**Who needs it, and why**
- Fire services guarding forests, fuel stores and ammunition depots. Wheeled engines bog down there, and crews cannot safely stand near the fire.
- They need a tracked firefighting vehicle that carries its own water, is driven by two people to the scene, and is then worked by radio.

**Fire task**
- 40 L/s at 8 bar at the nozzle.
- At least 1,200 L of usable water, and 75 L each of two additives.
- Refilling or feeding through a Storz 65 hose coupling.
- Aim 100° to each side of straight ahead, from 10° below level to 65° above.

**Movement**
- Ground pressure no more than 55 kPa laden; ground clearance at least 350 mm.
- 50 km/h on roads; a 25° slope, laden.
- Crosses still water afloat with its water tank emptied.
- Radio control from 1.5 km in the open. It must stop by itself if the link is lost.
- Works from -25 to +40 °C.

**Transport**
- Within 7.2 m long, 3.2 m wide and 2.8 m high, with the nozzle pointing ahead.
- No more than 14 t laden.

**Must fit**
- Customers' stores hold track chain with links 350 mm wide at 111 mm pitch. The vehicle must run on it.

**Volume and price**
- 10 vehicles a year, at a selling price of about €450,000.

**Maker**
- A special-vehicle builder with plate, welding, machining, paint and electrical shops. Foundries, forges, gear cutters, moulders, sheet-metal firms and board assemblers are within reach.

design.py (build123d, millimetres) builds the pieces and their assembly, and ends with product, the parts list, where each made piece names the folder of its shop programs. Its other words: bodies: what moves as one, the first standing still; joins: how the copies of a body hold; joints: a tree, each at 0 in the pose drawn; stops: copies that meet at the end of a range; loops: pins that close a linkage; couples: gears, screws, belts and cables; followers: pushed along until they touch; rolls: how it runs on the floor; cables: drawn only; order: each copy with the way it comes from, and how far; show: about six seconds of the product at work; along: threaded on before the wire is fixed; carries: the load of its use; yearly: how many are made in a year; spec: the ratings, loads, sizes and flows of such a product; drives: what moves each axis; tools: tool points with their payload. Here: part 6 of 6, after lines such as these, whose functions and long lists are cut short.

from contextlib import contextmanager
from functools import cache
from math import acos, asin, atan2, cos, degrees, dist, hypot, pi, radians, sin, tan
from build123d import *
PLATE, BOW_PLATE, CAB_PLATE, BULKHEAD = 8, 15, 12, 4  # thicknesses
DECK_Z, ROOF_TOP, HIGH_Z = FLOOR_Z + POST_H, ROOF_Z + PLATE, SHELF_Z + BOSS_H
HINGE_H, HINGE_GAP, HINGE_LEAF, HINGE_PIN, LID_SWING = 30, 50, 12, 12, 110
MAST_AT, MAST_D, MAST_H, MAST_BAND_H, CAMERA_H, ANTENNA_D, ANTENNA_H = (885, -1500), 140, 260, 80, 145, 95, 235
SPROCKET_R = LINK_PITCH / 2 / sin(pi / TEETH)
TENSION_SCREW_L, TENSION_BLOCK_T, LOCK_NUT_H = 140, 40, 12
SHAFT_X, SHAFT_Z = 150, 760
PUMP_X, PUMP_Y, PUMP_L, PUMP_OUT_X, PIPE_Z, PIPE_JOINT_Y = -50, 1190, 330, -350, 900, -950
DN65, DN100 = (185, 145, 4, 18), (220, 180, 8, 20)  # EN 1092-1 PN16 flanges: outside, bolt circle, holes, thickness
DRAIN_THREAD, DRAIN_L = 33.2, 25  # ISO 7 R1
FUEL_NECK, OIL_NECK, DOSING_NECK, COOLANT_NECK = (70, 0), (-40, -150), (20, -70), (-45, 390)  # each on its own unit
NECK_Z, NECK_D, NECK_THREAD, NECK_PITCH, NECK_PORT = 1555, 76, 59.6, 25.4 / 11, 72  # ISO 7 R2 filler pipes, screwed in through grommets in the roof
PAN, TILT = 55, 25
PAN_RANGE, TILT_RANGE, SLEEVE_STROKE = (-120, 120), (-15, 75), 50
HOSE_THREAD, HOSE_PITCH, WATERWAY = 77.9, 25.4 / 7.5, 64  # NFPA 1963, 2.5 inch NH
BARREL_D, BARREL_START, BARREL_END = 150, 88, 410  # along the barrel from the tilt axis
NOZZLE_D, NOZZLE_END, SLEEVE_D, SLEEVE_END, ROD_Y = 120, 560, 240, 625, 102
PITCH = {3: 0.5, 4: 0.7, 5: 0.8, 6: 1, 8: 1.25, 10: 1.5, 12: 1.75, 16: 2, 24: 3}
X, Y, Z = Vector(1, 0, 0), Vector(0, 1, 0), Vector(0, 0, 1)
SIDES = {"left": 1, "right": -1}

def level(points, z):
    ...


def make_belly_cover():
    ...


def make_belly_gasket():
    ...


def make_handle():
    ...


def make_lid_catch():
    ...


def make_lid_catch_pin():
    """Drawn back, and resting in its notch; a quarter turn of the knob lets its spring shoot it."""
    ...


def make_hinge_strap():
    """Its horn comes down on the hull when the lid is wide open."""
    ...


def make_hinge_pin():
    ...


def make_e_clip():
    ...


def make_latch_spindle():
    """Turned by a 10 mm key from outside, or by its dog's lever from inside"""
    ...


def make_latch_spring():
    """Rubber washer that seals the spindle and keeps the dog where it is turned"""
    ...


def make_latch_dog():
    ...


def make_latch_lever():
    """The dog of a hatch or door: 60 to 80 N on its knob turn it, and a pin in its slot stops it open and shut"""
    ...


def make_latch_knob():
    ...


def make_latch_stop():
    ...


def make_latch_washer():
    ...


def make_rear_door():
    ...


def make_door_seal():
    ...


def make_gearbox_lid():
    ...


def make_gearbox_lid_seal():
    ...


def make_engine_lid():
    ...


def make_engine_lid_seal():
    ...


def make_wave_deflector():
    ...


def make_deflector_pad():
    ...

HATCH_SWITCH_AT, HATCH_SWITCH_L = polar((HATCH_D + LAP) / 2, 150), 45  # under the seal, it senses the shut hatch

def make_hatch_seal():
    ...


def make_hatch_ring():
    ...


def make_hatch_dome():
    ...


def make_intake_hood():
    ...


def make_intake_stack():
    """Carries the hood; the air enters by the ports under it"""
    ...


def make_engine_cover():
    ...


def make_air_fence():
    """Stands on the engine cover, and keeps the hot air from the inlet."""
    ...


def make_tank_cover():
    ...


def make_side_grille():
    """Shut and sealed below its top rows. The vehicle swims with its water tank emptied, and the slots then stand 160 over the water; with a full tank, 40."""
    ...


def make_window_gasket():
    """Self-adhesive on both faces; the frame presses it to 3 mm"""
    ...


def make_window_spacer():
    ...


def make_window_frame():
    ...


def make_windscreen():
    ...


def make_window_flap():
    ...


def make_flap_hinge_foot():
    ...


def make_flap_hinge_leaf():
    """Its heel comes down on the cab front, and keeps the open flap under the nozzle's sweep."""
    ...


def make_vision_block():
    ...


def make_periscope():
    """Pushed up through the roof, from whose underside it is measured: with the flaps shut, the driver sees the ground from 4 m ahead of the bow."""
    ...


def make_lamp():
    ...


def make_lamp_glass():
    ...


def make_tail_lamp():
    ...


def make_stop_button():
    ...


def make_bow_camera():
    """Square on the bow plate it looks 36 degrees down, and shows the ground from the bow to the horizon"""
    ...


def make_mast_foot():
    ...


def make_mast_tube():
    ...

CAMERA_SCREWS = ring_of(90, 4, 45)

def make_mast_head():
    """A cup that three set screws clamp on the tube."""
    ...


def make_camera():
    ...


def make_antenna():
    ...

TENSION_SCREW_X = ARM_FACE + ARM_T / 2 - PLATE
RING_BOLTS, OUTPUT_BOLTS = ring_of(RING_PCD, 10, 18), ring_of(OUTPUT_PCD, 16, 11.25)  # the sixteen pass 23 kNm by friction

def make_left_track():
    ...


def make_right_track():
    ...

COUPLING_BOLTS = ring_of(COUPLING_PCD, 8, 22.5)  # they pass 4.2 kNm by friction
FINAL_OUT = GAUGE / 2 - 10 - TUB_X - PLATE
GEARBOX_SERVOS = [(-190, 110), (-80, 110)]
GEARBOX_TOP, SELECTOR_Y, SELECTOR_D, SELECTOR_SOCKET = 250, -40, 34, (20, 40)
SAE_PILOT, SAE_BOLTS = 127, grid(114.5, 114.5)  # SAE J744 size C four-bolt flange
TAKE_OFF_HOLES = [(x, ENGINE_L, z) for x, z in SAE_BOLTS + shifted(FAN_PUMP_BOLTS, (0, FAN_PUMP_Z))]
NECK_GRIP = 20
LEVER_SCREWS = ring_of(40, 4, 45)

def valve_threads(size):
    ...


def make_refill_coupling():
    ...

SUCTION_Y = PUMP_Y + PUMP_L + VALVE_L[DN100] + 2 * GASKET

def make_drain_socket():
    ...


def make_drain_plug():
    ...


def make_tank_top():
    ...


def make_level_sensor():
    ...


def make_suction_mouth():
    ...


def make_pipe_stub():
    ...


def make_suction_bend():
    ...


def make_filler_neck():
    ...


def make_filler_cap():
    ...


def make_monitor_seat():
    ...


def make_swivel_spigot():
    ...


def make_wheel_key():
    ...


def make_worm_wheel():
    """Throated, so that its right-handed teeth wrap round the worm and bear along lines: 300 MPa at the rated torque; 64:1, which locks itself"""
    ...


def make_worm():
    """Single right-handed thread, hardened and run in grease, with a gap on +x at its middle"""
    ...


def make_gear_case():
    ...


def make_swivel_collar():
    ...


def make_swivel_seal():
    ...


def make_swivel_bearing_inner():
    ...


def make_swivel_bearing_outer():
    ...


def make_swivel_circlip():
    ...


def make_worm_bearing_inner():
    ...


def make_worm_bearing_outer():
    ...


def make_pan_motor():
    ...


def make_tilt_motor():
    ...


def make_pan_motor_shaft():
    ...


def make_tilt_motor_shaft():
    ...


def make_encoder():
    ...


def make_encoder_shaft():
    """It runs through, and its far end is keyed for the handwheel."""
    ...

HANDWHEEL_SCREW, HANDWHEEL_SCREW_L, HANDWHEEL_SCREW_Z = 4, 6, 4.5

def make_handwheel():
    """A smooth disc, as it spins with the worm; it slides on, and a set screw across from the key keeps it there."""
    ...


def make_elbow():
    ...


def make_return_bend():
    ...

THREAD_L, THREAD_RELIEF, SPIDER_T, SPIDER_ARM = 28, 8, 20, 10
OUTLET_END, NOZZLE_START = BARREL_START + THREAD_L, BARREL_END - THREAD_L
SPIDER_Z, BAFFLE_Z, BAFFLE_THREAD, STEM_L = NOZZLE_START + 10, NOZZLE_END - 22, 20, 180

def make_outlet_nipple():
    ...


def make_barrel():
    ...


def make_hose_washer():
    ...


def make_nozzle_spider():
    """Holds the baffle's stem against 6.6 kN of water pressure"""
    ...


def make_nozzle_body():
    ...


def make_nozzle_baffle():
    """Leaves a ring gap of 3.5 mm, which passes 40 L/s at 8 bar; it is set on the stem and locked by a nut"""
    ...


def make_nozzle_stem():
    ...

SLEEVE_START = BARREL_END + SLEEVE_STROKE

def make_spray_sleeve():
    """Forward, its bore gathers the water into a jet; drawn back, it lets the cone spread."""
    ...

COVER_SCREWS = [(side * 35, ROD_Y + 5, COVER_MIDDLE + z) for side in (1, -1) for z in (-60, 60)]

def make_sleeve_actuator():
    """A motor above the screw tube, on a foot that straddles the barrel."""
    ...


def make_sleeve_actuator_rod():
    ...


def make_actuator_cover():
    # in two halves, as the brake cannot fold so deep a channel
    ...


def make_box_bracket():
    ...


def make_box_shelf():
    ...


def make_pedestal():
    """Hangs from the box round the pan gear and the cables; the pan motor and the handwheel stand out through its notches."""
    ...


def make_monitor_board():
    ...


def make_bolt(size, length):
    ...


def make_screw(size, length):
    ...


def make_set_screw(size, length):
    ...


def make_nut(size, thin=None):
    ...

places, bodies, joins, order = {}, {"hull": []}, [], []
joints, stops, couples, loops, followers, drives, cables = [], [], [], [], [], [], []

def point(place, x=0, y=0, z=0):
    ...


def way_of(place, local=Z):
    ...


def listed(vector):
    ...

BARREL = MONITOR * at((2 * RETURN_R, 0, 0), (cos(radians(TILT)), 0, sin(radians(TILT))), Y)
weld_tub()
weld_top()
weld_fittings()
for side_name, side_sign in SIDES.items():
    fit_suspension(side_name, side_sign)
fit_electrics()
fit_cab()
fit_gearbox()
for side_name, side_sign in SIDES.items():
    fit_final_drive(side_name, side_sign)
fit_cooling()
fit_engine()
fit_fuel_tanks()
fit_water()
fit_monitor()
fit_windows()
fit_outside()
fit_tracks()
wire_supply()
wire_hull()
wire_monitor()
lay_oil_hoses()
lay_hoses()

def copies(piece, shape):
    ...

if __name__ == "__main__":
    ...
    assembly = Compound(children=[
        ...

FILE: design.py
        *copies("Suction bend", make_suction_bend()),  # Suction bend
        *copies("Suction mouth", make_suction_mouth()),  # Suction mouth
        *copies("Drain socket", make_drain_socket()),  # Drain socket
        *copies("Drain plug", make_drain_plug()),  # Drain plug
        *copies("Pipe stub", make_pipe_stub()),  # Pipe stub
        *copies("Tank top", make_tank_top()),  # Tank top
        *copies("Filler neck", make_filler_neck()),  # Filler neck
        *copies("Level sensor", make_level_sensor()),  # Level sensor
        *copies("Refill coupling", make_refill_coupling()),  # Refill coupling
        *copies("Monitor seat", make_monitor_seat()),  # Monitor seat
        *copies("Swivel spigot", make_swivel_spigot()),  # Swivel spigot
        *copies("Gear case", make_gear_case()),  # Gear case
        *copies("Swivel bearing inner", make_swivel_bearing_inner()),  # Swivel bearing inner
        *copies("Swivel bearing outer", make_swivel_bearing_outer()),  # Swivel bearing outer
        *copies("Wheel key", make_wheel_key()),  # Wheel key
        *copies("Worm wheel", make_worm_wheel()),  # Worm wheel
        *copies("Swivel circlip", make_swivel_circlip()),  # Swivel circlip
        *copies("Worm", make_worm()),  # Worm
        *copies("Worm bearing inner", make_worm_bearing_inner()),  # Worm bearing inner
        *copies("Worm bearing outer", make_worm_bearing_outer()),  # Worm bearing outer
        *copies("Pan motor", make_pan_motor()),  # Pan motor
        *copies("Pan motor shaft", make_pan_motor_shaft()),  # Pan motor shaft
        *copies("Screw M5x16", make_screw(5, 16)),  # Screw M5x16
        *copies("Encoder", make_encoder()),  # Encoder
        *copies("Encoder shaft", make_encoder_shaft()),  # Encoder shaft
        *copies("Handwheel", make_handwheel()),  # Handwheel
        *copies("Set screw M4x6", make_set_screw(HANDWHEEL_SCREW, HANDWHEEL_SCREW_L)),  # Set screw M4x6
        *copies("Swivel collar", make_swivel_collar()),  # Swivel collar
        *copies("Elbow", make_elbow()),  # Elbow
        *copies("Return bend", make_return_bend()),  # Return bend
        *copies("Box bracket", make_box_bracket()),  # Box bracket
        *copies("Box shelf", make_box_shelf()),  # Box shelf
        *copies("Swivel seal", make_swivel_seal()),  # Swivel seal
        *copies("Screw M6x20", make_screw(6, 20)),  # Screw M6x20
        *copies("Outlet nipple", make_outlet_nipple()),  # Outlet nipple
        *copies("Tilt motor", make_tilt_motor()),  # Tilt motor
        *copies("Tilt motor shaft", make_tilt_motor_shaft()),  # Tilt motor shaft
        *copies("Barrel", make_barrel()),  # Barrel
        *copies("Hose washer", make_hose_washer()),  # Hose washer
        *copies("Nozzle body", make_nozzle_body()),  # Nozzle body
        *copies("Nozzle spider", make_nozzle_spider()),  # Nozzle spider
        *copies("Nozzle stem", make_nozzle_stem()),  # Nozzle stem
        *copies("Nut M12", make_nut(12)),  # Nut M12
        *copies("Nozzle baffle", make_nozzle_baffle()),  # Nozzle baffle
        *copies("Sleeve actuator", make_sleeve_actuator()),  # Sleeve actuator
        *copies("Sleeve actuator rod", make_sleeve_actuator_rod()),  # Sleeve actuator rod
        *copies("Actuator cover", make_actuator_cover()),  # Actuator cover
        *copies("Spray sleeve", make_spray_sleeve()),  # Spray sleeve
        *copies("Screw M8x90", make_screw(8, 90)),  # Screw M8x90
        *copies("Pedestal", make_pedestal()),  # Pedestal
        *copies("Monitor board", make_monitor_board()),  # Monitor board
        *copies("Window flap", make_window_flap()),  # Window flap
        *copies("Flap hinge foot", make_flap_hinge_foot()),  # Flap hinge foot
        *copies("Flap hinge leaf", make_flap_hinge_leaf()),  # Flap hinge leaf
        *copies("Window spacer", make_window_spacer()),  # Window spacer
        *copies("Window gasket", make_window_gasket()),  # Window gasket
        *copies("Windscreen", make_windscreen()),  # Windscreen
        *copies("Window frame", make_window_frame()),  # Window frame
        *copies("Bolt M8x30", make_bolt(8, 30)),  # Bolt M8x30
        *copies("Vision block", make_vision_block()),  # Vision block
        *copies("Periscope", make_periscope()),  # Periscope
        *copies("Belly gasket", make_belly_gasket()),  # Belly gasket
        *copies("Belly cover", make_belly_cover()),  # Belly cover
        *copies("Lamp", make_lamp()),  # Lamp
        *copies("Lamp glass", make_lamp_glass()),  # Lamp glass
        *copies("Tail lamp", make_tail_lamp()),  # Tail lamp
        *copies("Stop button", make_stop_button()),  # Stop button
        *copies("Bow camera", make_bow_camera()),  # Bow camera
        *copies("Side grille", make_side_grille()),  # Side grille
        *copies("Bolt M8x12", make_bolt(8, 12)),  # Bolt M8x12
        *copies("Engine cover", make_engine_cover()),  # Engine cover
        *copies("Handle", make_handle()),  # Handle
        *copies("Intake stack", make_intake_stack()),  # Intake stack
        *copies("Intake hood", make_intake_hood()),  # Intake hood
        *copies("Air fence", make_air_fence()),  # Air fence
        *copies("Tank cover", make_tank_cover()),  # Tank cover
        *copies("Filler cap", make_filler_cap()),  # Filler cap
        *copies("Mast foot", make_mast_foot()),  # Mast foot
        *copies("Mast tube", make_mast_tube()),  # Mast tube
        *copies("Mast head", make_mast_head()),  # Mast head
        *copies("Camera", make_camera()),  # Camera
        *copies("Screw M6x25", make_screw(6, 25)),  # Screw M6x25
        *copies("Antenna", make_antenna()),  # Antenna
        *copies("Set screw M8x12", make_set_screw(8, 12)),  # Set screw M8x12
        *copies("Hatch seal", make_hatch_seal()),  # Hatch seal
        *copies("Hatch ring", make_hatch_ring()),  # Hatch ring
        *copies("Hinge strap", make_hinge_strap()),  # Hinge strap
        *copies("Hatch dome", make_hatch_dome()),  # Hatch dome
        *copies("Latch spindle", make_latch_spindle()),  # Latch spindle
        *copies("Latch spring", make_latch_spring()),  # Latch spring
        *copies("Latch dog", make_latch_dog()),  # Latch dog
        *copies("Latch lever", make_latch_lever()),  # Latch lever
        *copies("Latch stop", make_latch_stop()),  # Latch stop
        *copies("Latch knob", make_latch_knob()),  # Latch knob
        *copies("Latch washer", make_latch_washer()),  # Latch washer
        *copies("Hinge pin", make_hinge_pin()),  # Hinge pin
        *copies("E-clip", make_e_clip()),  # E-clip
        *copies("Lid catch", make_lid_catch()),  # Lid catch
        *copies("Lid catch pin", make_lid_catch_pin()),  # Lid catch pin
        *copies("Door seal", make_door_seal()),  # Door seal
        *copies("Rear door", make_rear_door()),  # Rear door
        *copies("Gearbox lid seal", make_gearbox_lid_seal()),  # Gearbox lid seal
        *copies("Gearbox lid", make_gearbox_lid()),  # Gearbox lid
        *copies("Engine lid seal", make_engine_lid_seal()),  # Engine lid seal
        *copies("Engine lid", make_engine_lid()),  # Engine lid
        *copies("Deflector pad", make_deflector_pad()),  # Deflector pad
        *copies("Wave deflector", make_wave_deflector()),  # Wave deflector
        *copies("Left track", make_left_track()),  # Left track
        *copies("Right track", make_right_track()),  # Right track
    ])

# ---------------------------------------------------------------- materials, finishes and bought units
S355, S235, DC01, C45, CRMO = "structural steel S355", "mild steel S235", "steel DC01", "steel C45", "alloy steel 42CrMo4"
WEAR, SPRING, BEARING, STAINLESS = "wear steel 450 HB", "spring steel", "bearing steel 100Cr6", "stainless steel 304"
ALUMINIUM, AL_SHEET, BRONZE, ACETAL = "aluminium 6061-T6", "aluminium 5052-H32", "phosphor bronze", "acetal (POM)"
EPDM, NBR, NR, FOAM = "rubber EPDM", "rubber NBR", "rubber NR", "foam"  # the foam is closed-cell EPDM
RED, PRIMER, WHITE, BLACK, GREY, SLATE, BLUE = "#d0161e paint", "#b9b4a6 paint", "white paint", "black paint", "#6b7378 paint", "#30384a paint", "#24508c paint"
WINE, BRIGHT, STEEL, ZINC, DARK, TRACK, RUBBER = "#6a2028 paint", "aluminium", "steel", "zinc steel", "blackened steel", "#2c2a26 paint", "black rubber"
ENGINE = "diesel motor YaMZ-238V, 176 kW 880 Nm, with clutch and throttle servos, two pump take-offs, air compressor, starter and generator 28 V 120 A"
GEARBOX_SERVO = "gear selector servo 24 V 120 W with position sensor, CAN"
GEARBOX = "MT-LB main gearbox: six gears, bevel input and two planetary steering sets"
FINAL_DRIVE = "planetary final drive reducer 6:1, 12 kNm, peak 22 kNm"
LEVER_SERVO = "rotary servo actuator 24 V 150 W, 120 Nm, with release clutch and position sensor, CAN"
HYDRAULIC_MOTOR = "hydraulic axial piston motor 56 cm3, 300 bar, 2550 rpm"
PUMP = "centrifugal fire pump 40 L/s 10 bar, with relief valve, pressure sensor, two dosing ports and drain cock"
VALVE_65, VALVE_100 = (f"butterfly valve DN{size} PN16 with actuator 24 V 30 W" for size in (65, 100))
PAN_MOTOR, TILT_MOTOR = (f"planetary gear motor 24 V {watts} W 3000 rpm, {ratio}:1, IP67" for watts, ratio in ((150, 12), (100, 28)))
ENCODER = "absolute multi-turn encoder with through shaft 12, 24 V, CAN, IP67"
RADIATOR = "radiator 170 kW with oil cooler, fan 640 and its hydraulic motor 19 cm3"
PEDAL = "electronic pedal with return spring and two angle sensors"
HEADLAMP = "headlamp 24 V 70 W on a ball foot with M16 stud"
SEAT = "vehicle seat on locking slides, 160 fore and aft, with height adjuster, 80"
CATCH = "index plunger M16 x 1.5, pin 8, with rest position"
SLEEVE_ACTUATOR = "linear actuator 24 V 20 W, 500 N, stroke 50, with limit switches, IP67"


def made(folder, material, finish, threads=()):
    return {"folder": folder, "material": material, "finish": finish, **({"threads": threads} if threads else {})}


def bought(name, material=None, finish=None, grams=None, threads=None, **more):
    given = {"bought": name, "material": material, "finish": finish, "grams": grams, "threads": threads, **more}
    return {key: value for key, value in given.items() if value}


def female(size, starts, way, depth, pitch=None):
    return [{"male": False, "d": size, "pitch": pitch or PITCH[size], "from": listed(p), "to": listed(Vector(p) + way * depth)} for p in starts]


def male(size, start, way, length, pitch=None):
    return [{**thread, "male": True} for thread in female(size, [start], way, length, pitch)]


def planned(is_male, start, end):
    return [{"male": is_male, "d": HOSE_THREAD, "pitch": round(HOSE_PITCH, 3), "from": [0, 0, start], "to": [0, 0, end]}]


def neck_thread(neck, foot):
    return female(NECK_THREAD, [(*neck, NECK_Z - foot)], -Z, NECK_GRIP + 6, round(NECK_PITCH, 3))


COUPLING_THREADS = female(12, level(COUPLING_BOLTS, 0), -Z, 20)
PIPE_THREAD = male(NECK_THREAD, (0, 0, 4), -Z, NECK_GRIP + 4, round(NECK_PITCH, 3))


RUN = 1700
WATER_WEIGHT, JET_REACTION = 13_500, 1600  # newtons: a full tank, and 40 L/s at 40 m/s


product = {
    "name": "Tracked firefighting vehicle",
    "yearly": 10,
    "pieces": {
        "Floor plate": made("floor_plate", S355, RED),
        "Post": made("post", S235, PRIMER),
        "Boss": made("boss", S235, PRIMER),
        "Bar anchor": made("bar_anchor", S355, PRIMER),
        "Bar stop": made("bar_stop", S355, PRIMER),
        "Cross member": made("cross_member", S355, PRIMER),
        "Mount pad": made("mount_pad", S235, PRIMER),
        "Anchor girder": made("anchor_girder", S355, PRIMER),
        "Seat base": made("seat_base", S235, PRIMER),
        "Left front side": made("left_front_side", S355, RED),
        "Left rear side": made("left_rear_side", S355, RED),
        "Final drive ring": made("final_drive_ring", S355, PRIMER),
        "Idler doubler": made("idler_doubler", S355, PRIMER),
        "Arm housing": made("arm_housing", S355, RED),
        "Housing rib": made("housing_rib", S355, PRIMER),
        "Damper stud": made("damper_stud", S355, STEEL),
        "Bump stop": made("bump_stop", S355, RED),

        "Tension block": made("tension_block", S355, RED, female(24, [(TENSION_SCREW_X, 0, 0)], Z, TENSION_BLOCK_T)),
        "Right front side": made("right_front_side", S355, RED),
        "Right rear side": made("right_rear_side", S355, RED),
        "Bow plate": made("bow_plate", S355, RED),
        "Lower stern plate": made("lower_stern_plate", S355, RED),
        "Stern plate": made("stern_plate", S355, RED),
        "Front shelf": made("front_shelf", S355, RED),
        "Rear shelf": made("rear_shelf", S355, RED),
        "Battery tray": made("battery_tray", S235, PRIMER),
        "Bulkhead": made("bulkhead", S235, PRIMER),
        "Rear bulkhead": made("rear_bulkhead", S235, PRIMER),
        "Partition": made("partition", S235, PRIMER),
        "Radiator wall": made("radiator_wall", S235, PRIMER),
        "Toe wall": made("toe_wall", S235, PRIMER),
        "Footwell": made("footwell", S235, PRIMER),
        "Footwell side": made("footwell_side", S235, PRIMER),
        "Shaft tunnel": made("shaft_tunnel", S235, PRIMER),
        "Nose cheek": made("nose_cheek", S355, RED),
        "Left upper side": made("left_upper_side", S355, RED),
        "Rear upper side": made("rear_upper_side", S355, RED),
        "Cab cheek": made("cab_cheek", S355, RED),
        "Right upper side": made("right_upper_side", S355, RED),
        "Glacis": made("glacis", S355, RED),
        "Recess back": made("recess_back", S355, RED),
        "Recess cheek": made("recess_cheek", S355, RED),
        "Cab front": made("cab_front", S355, RED),
        "Cab roof": made("cab_roof", S355, RED),
        "Engine roof": made("engine_roof", S355, RED),
        "Rear roof": made("rear_roof", S355, RED),
        "Left track guard": made("left_track_guard", S235, RED),
        "Guard bracket": made("guard_bracket", S355, RED),
        "Towing eye": made("towing_eye", S355, RED),
        "Hook pad": made("hook_pad", S355, RED),
        "Towing hook": made("towing_hook", S355, RED),
        "Lamp bracket": made("lamp_bracket", S235, RED),
        "Lamp guard": made("lamp_guard", S235, WHITE),
        "Lamp guard bar": made("lamp_guard_bar", S235, WHITE),
        "Lamp guard stay": made("lamp_guard_stay", S235, WHITE),
        "Lamp guard strut": made("lamp_guard_strut", S235, WHITE),
        "Handrail post": made("handrail_post", S235, RED),
        "Handrail": made("handrail", S235, RED),
        "Vision block brow": made("vision_block_brow", S235, RED),
        "Right track guard": made("right_track_guard", S235, RED),
        "Hatch coaming": made("hatch_coaming", S355, RED),
        "Hatch switch": bought("inductive switch M12 x 1, 24 V, range 8 mm", STAINLESS, STEEL, 30, male(12, (0, 0, 0), -Z, HATCH_SWITCH_L, 1)),
        "Hinge lug": made("hinge_lug", S355, RED),
        "Catch lug": made("catch_lug", S355, RED),
        "Damper tube": bought("telescopic hydraulic damper, stroke 130", S355, BLACK, 5000),
        "Damper rod": bought("telescopic hydraulic damper, stroke 130", C45, "chrome", 2000),
        "Damper circlip": bought("retaining ring DIN 471 25 x 1.2", SPRING, DARK, 2, flexible=True),
        "Arm bush": made("arm_bush", BRONZE, BRONZE),
        "Swing arm": made("swing_arm", S355, RED),
        "Pivot tube": made("pivot_tube", S355, STEEL),
        "Wheel spindle": made("wheel_spindle", CRMO, STEEL),
        "Pivot seal": bought("ORING 89x3", NBR),
        "Pivot circlip": bought("retaining ring DIN 471 90 x 3", SPRING, DARK, 48, flexible=True),
        "Damper pin": made("damper_pin", CRMO, STEEL),
        "Damper spacer": made("damper_spacer", S355, STEEL),
        "Torsion bar": made("torsion_bar", SPRING, DARK),
        "Bar cap": made("bar_cap", S355, RED),
        "Bolt M8x20": bought("ISO4017 M8x20"),
        "Bolt M24x140": bought("ISO4017 M24x140"),
        "Lock nut": bought("ISO4035 M24"),
        "Idler crank": made("idler_crank", S355, RED),
        "Crank shaft": made("crank_shaft", CRMO, STEEL),
        "Idler spindle": made("idler_spindle", CRMO, STEEL),
        "Grease nipple": bought("grease nipple DIN 71412 A, M8", C45, ZINC, 5, male(8, (0, 0, 0), -Z, 8)),
        "Road wheel hub": made("road_wheel_hub", ALUMINIUM, RED),
        "Road wheel half": made("road_wheel_half", AL_SHEET, RED),
        "Road wheel web": made("road_wheel_web", AL_SHEET, BRIGHT),
        "Road wheel tyre": made("road_wheel_tyre", NR, RUBBER),
        "Wheel bearing inner": bought("ball bearing 6312 C4, 60 x 130 x 31", BEARING, STEEL, 600),
        "Wheel bearing outer": bought("ball bearing 6312 C4, 60 x 130 x 31", BEARING, STEEL, 1100),
        "Bearing spacer": made("bearing_spacer", S355, STEEL),
        "Hub seal": bought("shaft seal 75 x 130 x 12 NBR", NBR, RUBBER, 150),
        "Hub nut": bought("lock nut KMK 11, M55 x 2", C45, DARK, 160, female(55, [(0, 0, 0)], Z, 11, 2)),
        "Hub cap": made("hub_cap", ALUMINIUM, RED),
        "Idler hub": made("idler_hub", S355, RED),
        "Idler disc": made("idler_disc", S355, RED),
        "Idler rim": made("idler_rim", S355, RED),
        "Bulkhead grommet": bought("grommet for hole 90, wall 4, NBR", NBR, RUBBER, 35),
        "Partition grommet": bought("grommet for hole 120, wall 4, NBR", NBR, RUBBER, 50),
        "Stern grommet": bought("grommet for hole 42, wall 8, NBR", NBR, RUBBER, 20),
        "Roof grommet": bought("grommet for hole 72, wall 8, NBR", NBR, RUBBER, 35),
        "Cover grommet": bought("grommet for hole 72, wall 6, NBR", NBR, RUBBER, 30),
        "Radio": bought("radio modem and video link 24 V 20 W, range 2 km, CAN", ALUMINIUM, GREY, 1200),
        "Bolt M8x25": bought("ISO4017 M8x25"),
        "Instrument panel": bought("instrument panel 24 V, CAN, with camera screen 148 x 84, stop button, switches for mode, start, gear and parking brake, and inputs for pedals and hatches", S235, BLACK, 3000),
        "Air reservoir": bought("air reservoir 20 L 10 bar with dump valve 24 V", S235, BLACK, 12000),
        "Fuse box": bought("fuse box 24 V with master switch 300 A, two stop contactors 80 A and four fused drive outlets", "PBT-GF30 V0", "black plastic", 3500),
        "Bilge pump": bought("bilge pump 24 V 200 W with float switch and check valve", "PA6", BLUE, 3500),
        "Box floor": made("box_floor", S235, RED),
        "Box hood": made("box_hood", DC01, RED),
        "Box back": made("box_back", DC01, RED),
        "Box frame": made("box_frame", S235, RED),
        "Standoff": bought("STANDOFF M3x10"),
        "Vehicle board": made("vehicle_board", "FR4", "green"),
        "Screw M3x8": bought("ISO4762 M3x8"),
        "Cable gland": bought("GLAND M16"),
        "Bolt M8x16": bought("ISO4017 M8x16"),
        "Box gasket": made("box_gasket", FOAM, RUBBER),
        "Lid spacer": bought("spacer ring 5.3 x 10 x 2", STAINLESS, STEEL, 1),
        "Box lid": made("box_lid", DC01, RED),
        "Screw M5x10": bought("ISO4762 M5x10", STAINLESS, STEEL),
        "Battery": bought("lead battery 6ST-190, 12 V 190 Ah", "PP", "black plastic", 52000),
        "Battery strap": made("battery_strap", S235, BLACK),
        "Seat": bought(SEAT, "foam", "black leather", 9000),
        "Seat rails": bought(SEAT, S235, BLACK, 4000),
        "Seat column": bought(SEAT, S235, BLACK, 4000),
        "Pedal base": bought(PEDAL, ALUMINIUM, BLACK, 900),
        "Pedal": bought(PEDAL, S235, BLACK, 700),
        "Lever servo": bought(LEVER_SERVO, ALUMINIUM, BLACK, 6500),
        "Lever servo output": bought(LEVER_SERVO, C45, STEEL, 700, female(8, level(LEVER_SCREWS, 0), -Z, 14)),
        "Steering lever": made("steering_lever", S355, BLACK),
        "Screw M8x20": bought("ISO4762 M8x20"),
        "Final drive": bought(FINAL_DRIVE, "cast steel", RED, 62000),
        "Final drive output": bought(FINAL_DRIVE, CRMO, STEEL, 30000, female(16, level(OUTPUT_BOLTS, FINAL_OUT), -Z, 30)),
        "Final drive input": bought(FINAL_DRIVE, CRMO, STEEL, 7000, COUPLING_THREADS),
        "Bolt M16x50": bought("ISO4017 M16x50"),
        "Brake drum": made("brake_drum", C45, STEEL),
        "Band brake": bought("band brake 300 x 46, 1.8 kNm, spring applied, air released by its own proportional valve 24 V, with speed pickup, CAN", S355, BLACK, 15000),
        "Bolt M16x45": bought("ISO4017 M16x45"),
        "Sprocket hub": made("sprocket_hub", S355, RED),
        "Sprocket ring": made("sprocket_ring", WEAR, DARK),
        "Main gearbox": bought(GEARBOX, "aluminium A356", GREY, 270000, female(8, [(x, y + dy, GEARBOX_TOP) for x, y in GEARBOX_SERVOS for dy in (-100, 100)], -Z, 20)),
        "Left gearbox output": bought(GEARBOX, CRMO, STEEL, 15000, COUPLING_THREADS),
        "Right gearbox output": bought(GEARBOX, CRMO, STEEL, 21000, COUPLING_THREADS),
        "Gearbox input": bought(GEARBOX, CRMO, STEEL, 14000, COUPLING_THREADS),
        "Selector shaft": bought(GEARBOX, CRMO, STEEL, 400),
        "Gearbox servo": bought(GEARBOX_SERVO, ALUMINIUM, BLACK, 4500),
        "Gearbox servo shaft": bought(GEARBOX_SERVO, C45, STEEL, 250),
        "Half shaft": bought("double gear coupling 2 kNm, peak 4 kNm, 340 long, with piloted flanges", CRMO, BLACK, 12000),
        "Bolt M12x30": bought("ISO4017 M12x30"),
        "Bolt M12x45": bought("ISO4017 M12x45"),
        "Cardan shaft": bought("cardan shaft 2500 Nm, 1430 long, with sliding spline and piloted flanges, balanced to G16", S355, BLACK, 28000),
        "Silencer": bought("exhaust silencer 220 x 500 with two inlets 76 and raised tail pipe 114 with fishtail", S235, DARK, 18000),
        "Oil tank": bought("hydraulic oil tank 30 L with return filter and level switch", S235, GREY, 18000, neck_thread(OIL_NECK, HIGH_Z)),
        "Radiator": bought(RADIATOR, ALUMINIUM, BLACK, 105000),
        "Radiator fan": bought(RADIATOR, "PA6-GF30", "black plastic", 5000),
        "Engine mount": made("engine_mount", NBR, RUBBER),
        "Mount bush": made("mount_bush", NBR, RUBBER),
        "Mount sleeve": made("mount_sleeve", S355, ZINC),
        "Mount washer": made("mount_washer", S355, ZINC),
        "Engine": bought(ENGINE, "cast iron", GREY, 1150000, female(12, TAKE_OFF_HOLES, -Y, 24)),
        "Engine shaft": bought(ENGINE, CRMO, STEEL, 9000, COUPLING_THREADS),
        "Hydraulic pump": bought("closed-loop axial piston pump 71 cm3, 350 bar, with charge pump and flow control 24 V", "cast iron", BLACK, 50000),
        "Pump collar": made("pump_collar", NBR, RUBBER),
        "Pump collar ring": made("pump_collar_ring", S235, PRIMER),
        "Fan pump": bought("gear pump 22 cm3, 210 bar, with relief valve", ALUMINIUM, BLACK, 4500),
        "Bolt M12x35": bought("ISO4017 M12x35"),
        "Bolt M16x70": bought("ISO4017 M16x70"),
        "Bolt M16x100": bought("ISO4017 M16x100"),
        "Fuel tank pad": made("fuel_tank_pad", NR, RUBBER),
        "Fuel tank tray": made("fuel_tank_tray", DC01, GREY),
        "Fuel tank end": made("fuel_tank_end", DC01, GREY),
        "Fuel tank top": made("fuel_tank_top", DC01, GREY),
        "Fuel socket": bought("weld-on tank socket Rp 2 with suction pipe", S235, DARK, 700, neck_thread(FUEL_NECK, HIGH_Z)),
        "Fuel cap": bought("filler pipe R 2 with vented fuel cap and flame trap", S235, RED, 600, PIPE_THREAD),
        "Breather cap": bought("filler pipe R 2 with strainer and breather cap", "PA6", "black plastic", 150, PIPE_THREAD),
        "Riser": made("riser", STAINLESS, STEEL),
        "Flange DN65": made("flange_dn65", STAINLESS, RED),
        "Gasket DN65": bought("full-face flange gasket DN65 PN16, EPDM", EPDM, RUBBER, 60),
        "Main pipe": made("main_pipe", STAINLESS, STEEL),
        "Bolt M16x60": bought("ISO4017 M16x60"),
        "Nut M16": bought("ISO4032 M16"),
        "Dosing tank": bought("dosing tank 100 L with metering pump 24 V 150 W and level switch", "HDPE", "white plastic", 16000, neck_thread(DOSING_NECK, DECK_Z)),
        "Pump": bought(PUMP, "aluminium A356", RED, 45000, female(12, [(x, 0, z) for x, z in SAE_BOLTS], Y, 24)),
        "Pump impeller": bought(PUMP, STAINLESS, STEEL, 8000),
        "Hydraulic motor": bought(HYDRAULIC_MOTOR, "cast iron", BLACK, 17000),
        "Hydraulic motor shaft": bought(HYDRAULIC_MOTOR, CRMO, STEEL, 3500),
        "Valve DN65": bought(VALVE_65, STAINLESS, BLUE, 11000, valve_threads(DN65)),
        "Valve disc DN65": bought(VALVE_65, STAINLESS, STEEL, 500),
        "Bolt M16x40": bought("ISO4017 M16x40"),
        "Bolt M16x35": bought("ISO4017 M16x35"),
        "Gasket DN100": bought("full-face flange gasket DN100 PN16, EPDM", EPDM, RUBBER, 70),
        "Valve DN100": bought(VALVE_100, STAINLESS, BLUE, 15000, valve_threads(DN100)),
        "Valve disc DN100": bought(VALVE_100, STAINLESS, STEEL, 900),
        "Tank shell": made("tank_shell", STAINLESS, STEEL),
        "Tank skid": made("tank_skid", STAINLESS, STEEL),
        "Tank front": made("tank_front", STAINLESS, STEEL),
        "Tank back": made("tank_back", STAINLESS, STEEL),
        "Tank baffle": made("tank_baffle", STAINLESS, STEEL),
        "Suction stub": made("suction_stub", STAINLESS, STEEL),
        "Flange DN100": made("flange_dn100", STAINLESS, STEEL),
        "Suction bend": bought("welding elbow 90 degrees 114.3 x 3, EN 10253-4", STAINLESS, STEEL, 2000),
        "Suction mouth": made("suction_mouth", STAINLESS, STEEL),
        "Drain socket": bought("weld-on half socket Rp 1", STAINLESS, STEEL, 100, female(DRAIN_THREAD, [(0, 0, DRAIN_L)], -Z, DRAIN_L, round(NECK_PITCH, 3))),
        "Drain plug": bought("hexagon plug R 1", STAINLESS, STEEL, 200, male(DRAIN_THREAD, (0, 0, DRAIN_L + 3), -Z, 20, round(NECK_PITCH, 3))),
        "Pipe stub": made("pipe_stub", STAINLESS, RED),
        "Tank top": made("tank_top", STAINLESS, STEEL),
        "Filler neck": made("filler_neck", STAINLESS, STEEL),
        "Level sensor": bought("level sensor 24 V, 4 to 20 mA, screwed into its weld-in socket", STAINLESS, STEEL, 900),
        "Refill coupling": bought("Storz 65 coupling on a DN65 PN16 flange, with blank cap", ALUMINIUM, BRIGHT, 2200),
        "Monitor seat": made("monitor_seat", STAINLESS, RED),
        "Swivel spigot": made("swivel_spigot", STAINLESS, RED),
        "Gear case": made("gear_case", ALUMINIUM, RED),
        "Swivel bearing inner": bought("ball bearing 6817-2RS stainless, 85 x 110 x 13", "stainless steel 420", STEEL, 110),
        "Swivel bearing outer": bought("ball bearing 6817-2RS stainless, 85 x 110 x 13", "stainless steel 420", STEEL, 160),
        "Wheel key": bought("parallel key DIN 6885 A 8 x 7 x 28", STAINLESS, STEEL, 12),
        "Worm wheel": bought("throated worm wheel CuSn12, module 2.5, 64 teeth, right-handed, for a worm of 32; bored and keyed", BRONZE, BRONZE, 2300),
        "Swivel circlip": bought("retaining ring DIN 471 85 x 3", "stainless spring steel 301", STEEL, 46, flexible=True),
        "Worm": made("worm", CRMO, STEEL),
        "Worm bearing inner": bought("BEARING 6004"),
        "Worm bearing outer": bought("BEARING 6004"),
        "Pan motor": bought(PAN_MOTOR, ALUMINIUM, RED, 1700),
        "Pan motor shaft": bought(PAN_MOTOR, C45, STEEL, 60),
        "Screw M5x16": bought("ISO4762 M5x16", STAINLESS, STEEL),
        "Encoder": bought(ENCODER, ALUMINIUM, RED, 220),
        "Encoder shaft": bought(ENCODER, STAINLESS, STEEL, 130),
        "Handwheel": bought("disc handwheel 80, bore 12 H7 with keyway and M4 set screw hole", ALUMINIUM, RED, 150, female(HANDWHEEL_SCREW, [(-13, 0, HANDWHEEL_SCREW_Z)], X, 7)),
        "Set screw M4x6": bought("ISO4026 M4x6", STAINLESS, STEEL),
        "Swivel collar": made("swivel_collar", STAINLESS, RED),
        "Elbow": bought("welding elbow 90 degrees 76.1 x 3, short, EN 10253-4", STAINLESS, RED, 540),
        "Return bend": bought("welding bend 180 degrees 76.1 x 3, EN 10253-4", STAINLESS, RED, 1630),
        "Box bracket": made("box_bracket", STAINLESS, RED),
        "Box shelf": made("box_shelf", STAINLESS, RED),
        "Swivel seal": bought("ORING 79x4", EPDM),
        "Screw M6x20": bought("ISO4762 M6x20", STAINLESS, STEEL),
        "Outlet nipple": made("outlet_nipple", STAINLESS, RED, planned(True, BARREL_START + THREAD_RELIEF, OUTLET_END)),
        "Tilt motor": bought(TILT_MOTOR, ALUMINIUM, RED, 1800),
        "Tilt motor shaft": bought(TILT_MOTOR, C45, STEEL, 60),
        "Barrel": made("barrel", ALUMINIUM, WINE, planned(False, BARREL_START, OUTLET_END - THREAD_RELIEF) + planned(False, NOZZLE_START + THREAD_RELIEF, BARREL_END)),
        "Hose washer": bought("hose coupling washer 2.5 inch, EPDM", EPDM, RUBBER, 4),
        "Nozzle body": made("nozzle_body", ALUMINIUM, BRIGHT, planned(True, NOZZLE_START, BARREL_END - THREAD_RELIEF)),
        "Nozzle spider": made("nozzle_spider", ALUMINIUM, BRIGHT),
        "Nozzle stem": bought("ROD M12x180", STAINLESS),
        "Nut M12": bought("ISO4032 M12", STAINLESS, STEEL),
        "Nozzle baffle": made("nozzle_baffle", STAINLESS, STEEL, female(12, [(0, 0, BAFFLE_Z)], Z, BAFFLE_THREAD)),
        "Sleeve actuator": bought(SLEEVE_ACTUATOR, ALUMINIUM, BLACK, 1300, female(5, COVER_SCREWS[:2], -X, 10) + female(5, COVER_SCREWS[2:], X, 10)),
        "Sleeve actuator rod": bought(SLEEVE_ACTUATOR, STAINLESS, STEEL, 250, female(8, [(0, 0, SLEEVE_START)], -Z, 24)),
        "Actuator cover": made("actuator_cover", STAINLESS, BRIGHT),
        "Spray sleeve": made("spray_sleeve", ACETAL, "black plastic"),
        "Screw M8x90": bought("ISO4762 M8x90", STAINLESS, STEEL),
        "Pedestal": made("pedestal", DC01, RED),
        "Monitor board": made("monitor_board", "FR4", "green"),
        "Window flap": made("window_flap", S355, RED),
        "Flap hinge foot": bought("weld-on torque hinge 18 Nm", S235, RED, 160),
        "Flap hinge leaf": bought("weld-on torque hinge 18 Nm", S235, RED, 280),
        "Window spacer": made("window_spacer", S235, RED),
        "Window gasket": made("window_gasket", FOAM, RUBBER),
        "Windscreen": bought("laminated glass 464 x 244 x 12", "glass", "clear", 3300),
        "Window frame": made("window_frame", S235, RED),
        "Bolt M8x30": bought("ISO4017 M8x30"),
        "Vision block": bought("glass vision block 170 x 80", "glass", "smoked glass", 900),
        "Periscope": bought("driver's prism periscope 150 x 44, with flange", ALUMINIUM, BLACK, 3000),
        "Belly gasket": made("belly_gasket", NBR, RUBBER),
        "Belly cover": made("belly_cover", S355, RED),
        "Lamp": bought(HEADLAMP, DC01, SLATE, 1400, male(16, (0, 0, 0), -Z, 25)),
        "Lamp glass": bought(HEADLAMP, "glass", "white glass", 300),
        "Tail lamp": bought("tail lamp 24 V 5 W, IP67", "PC", "dark red plastic", 200, male(16, (0, 0, 0), -Z, 14, 1.5)),
        "Stop button": bought("emergency stop button 24 V 6 A, two channels, IP67", "PA6", "yellow plastic", 120, male(16, (0, 0, 0), -Z, 14, 1.5)),
        "Bow camera": bought("vehicle camera 24 V 5 W, field 130 x 100 degrees, IP68, on a hollow M16 stud", ALUMINIUM, BLACK, 250, male(16, (0, 0, 0), -Z, 14, 1.5)),
        "Side grille": made("side_grille", S235, SLATE),
        "Bolt M8x12": bought("ISO4017 M8x12"),
        "Engine cover": made("engine_cover", S355, RED),
        "Handle": made("handle", S235, RED),
        "Intake stack": made("intake_stack", S235, RED),
        "Intake hood": made("intake_hood", DC01, RED),
        "Air fence": made("air_fence", S235, RED),
        "Tank cover": made("tank_cover", S355, RED),
        "Filler cap": bought("push-on tank cap 168 with gauze vent 60", EPDM, RUBBER, 500),
        "Mast foot": made("mast_foot", S235, BLACK),
        "Mast tube": made("mast_tube", S235, BLACK),
        "Mast head": made("mast_head", ALUMINIUM, BRIGHT),
        "Camera": bought("heated camera with thermal imager 24 V 15 W", ALUMINIUM, BLACK, 3200, female(6, level(CAMERA_SCREWS, 0), Z, 14) + female(16, [(0, 0, CAMERA_H)], -Z, 20)),
        "Screw M6x25": bought("ISO4762 M6x25", STAINLESS, STEEL),
        "Antenna": bought("radome antenna 433 MHz and 2.4 GHz", "ASA", "white plastic", 600, male(16, (0, 0, 0), -Z, 18)),
        "Set screw M8x12": bought("ISO4026 M8x12", STAINLESS, STEEL),
        "Hatch seal": made("hatch_seal", FOAM, RUBBER),
        "Hatch ring": made("hatch_ring", S355, RED),
        "Hinge strap": made("hinge_strap", S355, RED),
        "Hatch dome": made("hatch_dome", DC01, RED),
        "Latch spindle": made("latch_spindle", STAINLESS, STEEL),
        "Latch spring": made("latch_spring", EPDM, RUBBER),
        "Latch dog": made("latch_dog", S355, ZINC),
        "Latch lever": made("latch_lever", S355, ZINC),
        "Latch stop": made("latch_stop", S235, RED),
        "Latch knob": bought("ball knob DIN 319, 40, with M10 stud", "bakelite", "black plastic", 55, male(10, (0, 0, 0), -Z, PLATE)),
        "Latch washer": bought("wide washer ISO 7093, 8.4 x 24 x 2", STAINLESS, STEEL, 6),
        "Hinge pin": made("hinge_pin", STAINLESS, STEEL),
        "E-clip": bought("DIN6799 9"),
        "Lid catch": bought(CATCH, STAINLESS, STEEL, 35, male(16, (0, 0, 0), -Z, HINGE_LEAF, 1.5)),
        "Lid catch pin": bought(CATCH, STAINLESS, "black plastic", 40),
        "Door seal": made("door_seal", FOAM, RUBBER),
        "Rear door": made("rear_door", S355, RED),
        "Gearbox lid seal": made("gearbox_lid_seal", FOAM, RUBBER),
        "Gearbox lid": made("gearbox_lid", S355, RED),
        "Engine lid seal": made("engine_lid_seal", FOAM, RUBBER),
        "Engine lid": made("engine_lid", S355, RED),
        "Deflector pad": made("deflector_pad", EPDM, RUBBER),
        "Wave deflector": made("wave_deflector", S355, RED),
        "Left track": bought("MT-LB track chain, 108 links 350 x 111 with pins", "cast steel", TRACK, 700000),
        "Right track": bought("MT-LB track chain, 108 links 350 x 111 with pins", "cast steel", TRACK, 700000),
    },
    "bodies": bodies,
    "joins": joins,
    "joints": joints,
    "stops": stops,
    "loops": loops,
    "couples": couples,
    "followers": followers,
    "drives": drives,
    "tools": [{"on": "Nozzle body-1", "at": listed(point(BARREL, z=NOZZLE_END)), "payload_kg": 3}],  # the water in the barrel
    "rolls": {"along": [0, -1, 0], "wheels": []},  # no wheel touches the ground: they run on the tracks
    "cables": cables,
    "order": order,
    "show": [
        {"move": {"roll": RUN, **{f"{name} sprocket": round(degrees(RUN / SPROCKET_R)) for name in SIDES}, "fan": 1440}, "seconds": 2},
        {"move": {"pan": PAN + 40, "tilt": 20, "pump": 1440, "fan": 2520}, "seconds": 1.5},
        {"move": {"pan": -30, "tilt": -25, "spray": -SLEEVE_STROKE, "pump": 2880, "fan": 3600}, "seconds": 1.5},
        {"move": {"pan": 0, "tilt": 0, "spray": 0, "pump": 4320, "fan": 4320}, "seconds": 1},
    ],
    "carries": [{"on": ["Tank shell-1"], "newtons": WATER_WEIGHT}],
    "spec": {
        "size": [6450, None, 2340],
        "grams": 10_000_000,
        "volts": 24,
        "flows": [{"of": "water", "bar": 10, "in": [PUMP_X, SUCTION_Y + 40, SHAFT_Z], "out": listed(point(BARREL, 20, 0, NOZZLE_END - 50)),
                   "open": {"tank valve": 0, "monitor valve": 0}, "shut": {"monitor valve": 90}}],
        "loads": [{"on": "Nozzle body-1", "newtons": JET_REACTION, "way": listed(-way_of(BARREL)), "at": listed(point(BARREL, z=NOZZLE_END))},
                  {"in": "Main pipe-1", "bar": 10}, {"in": "Barrel-1", "bar": 10}],
    },
}
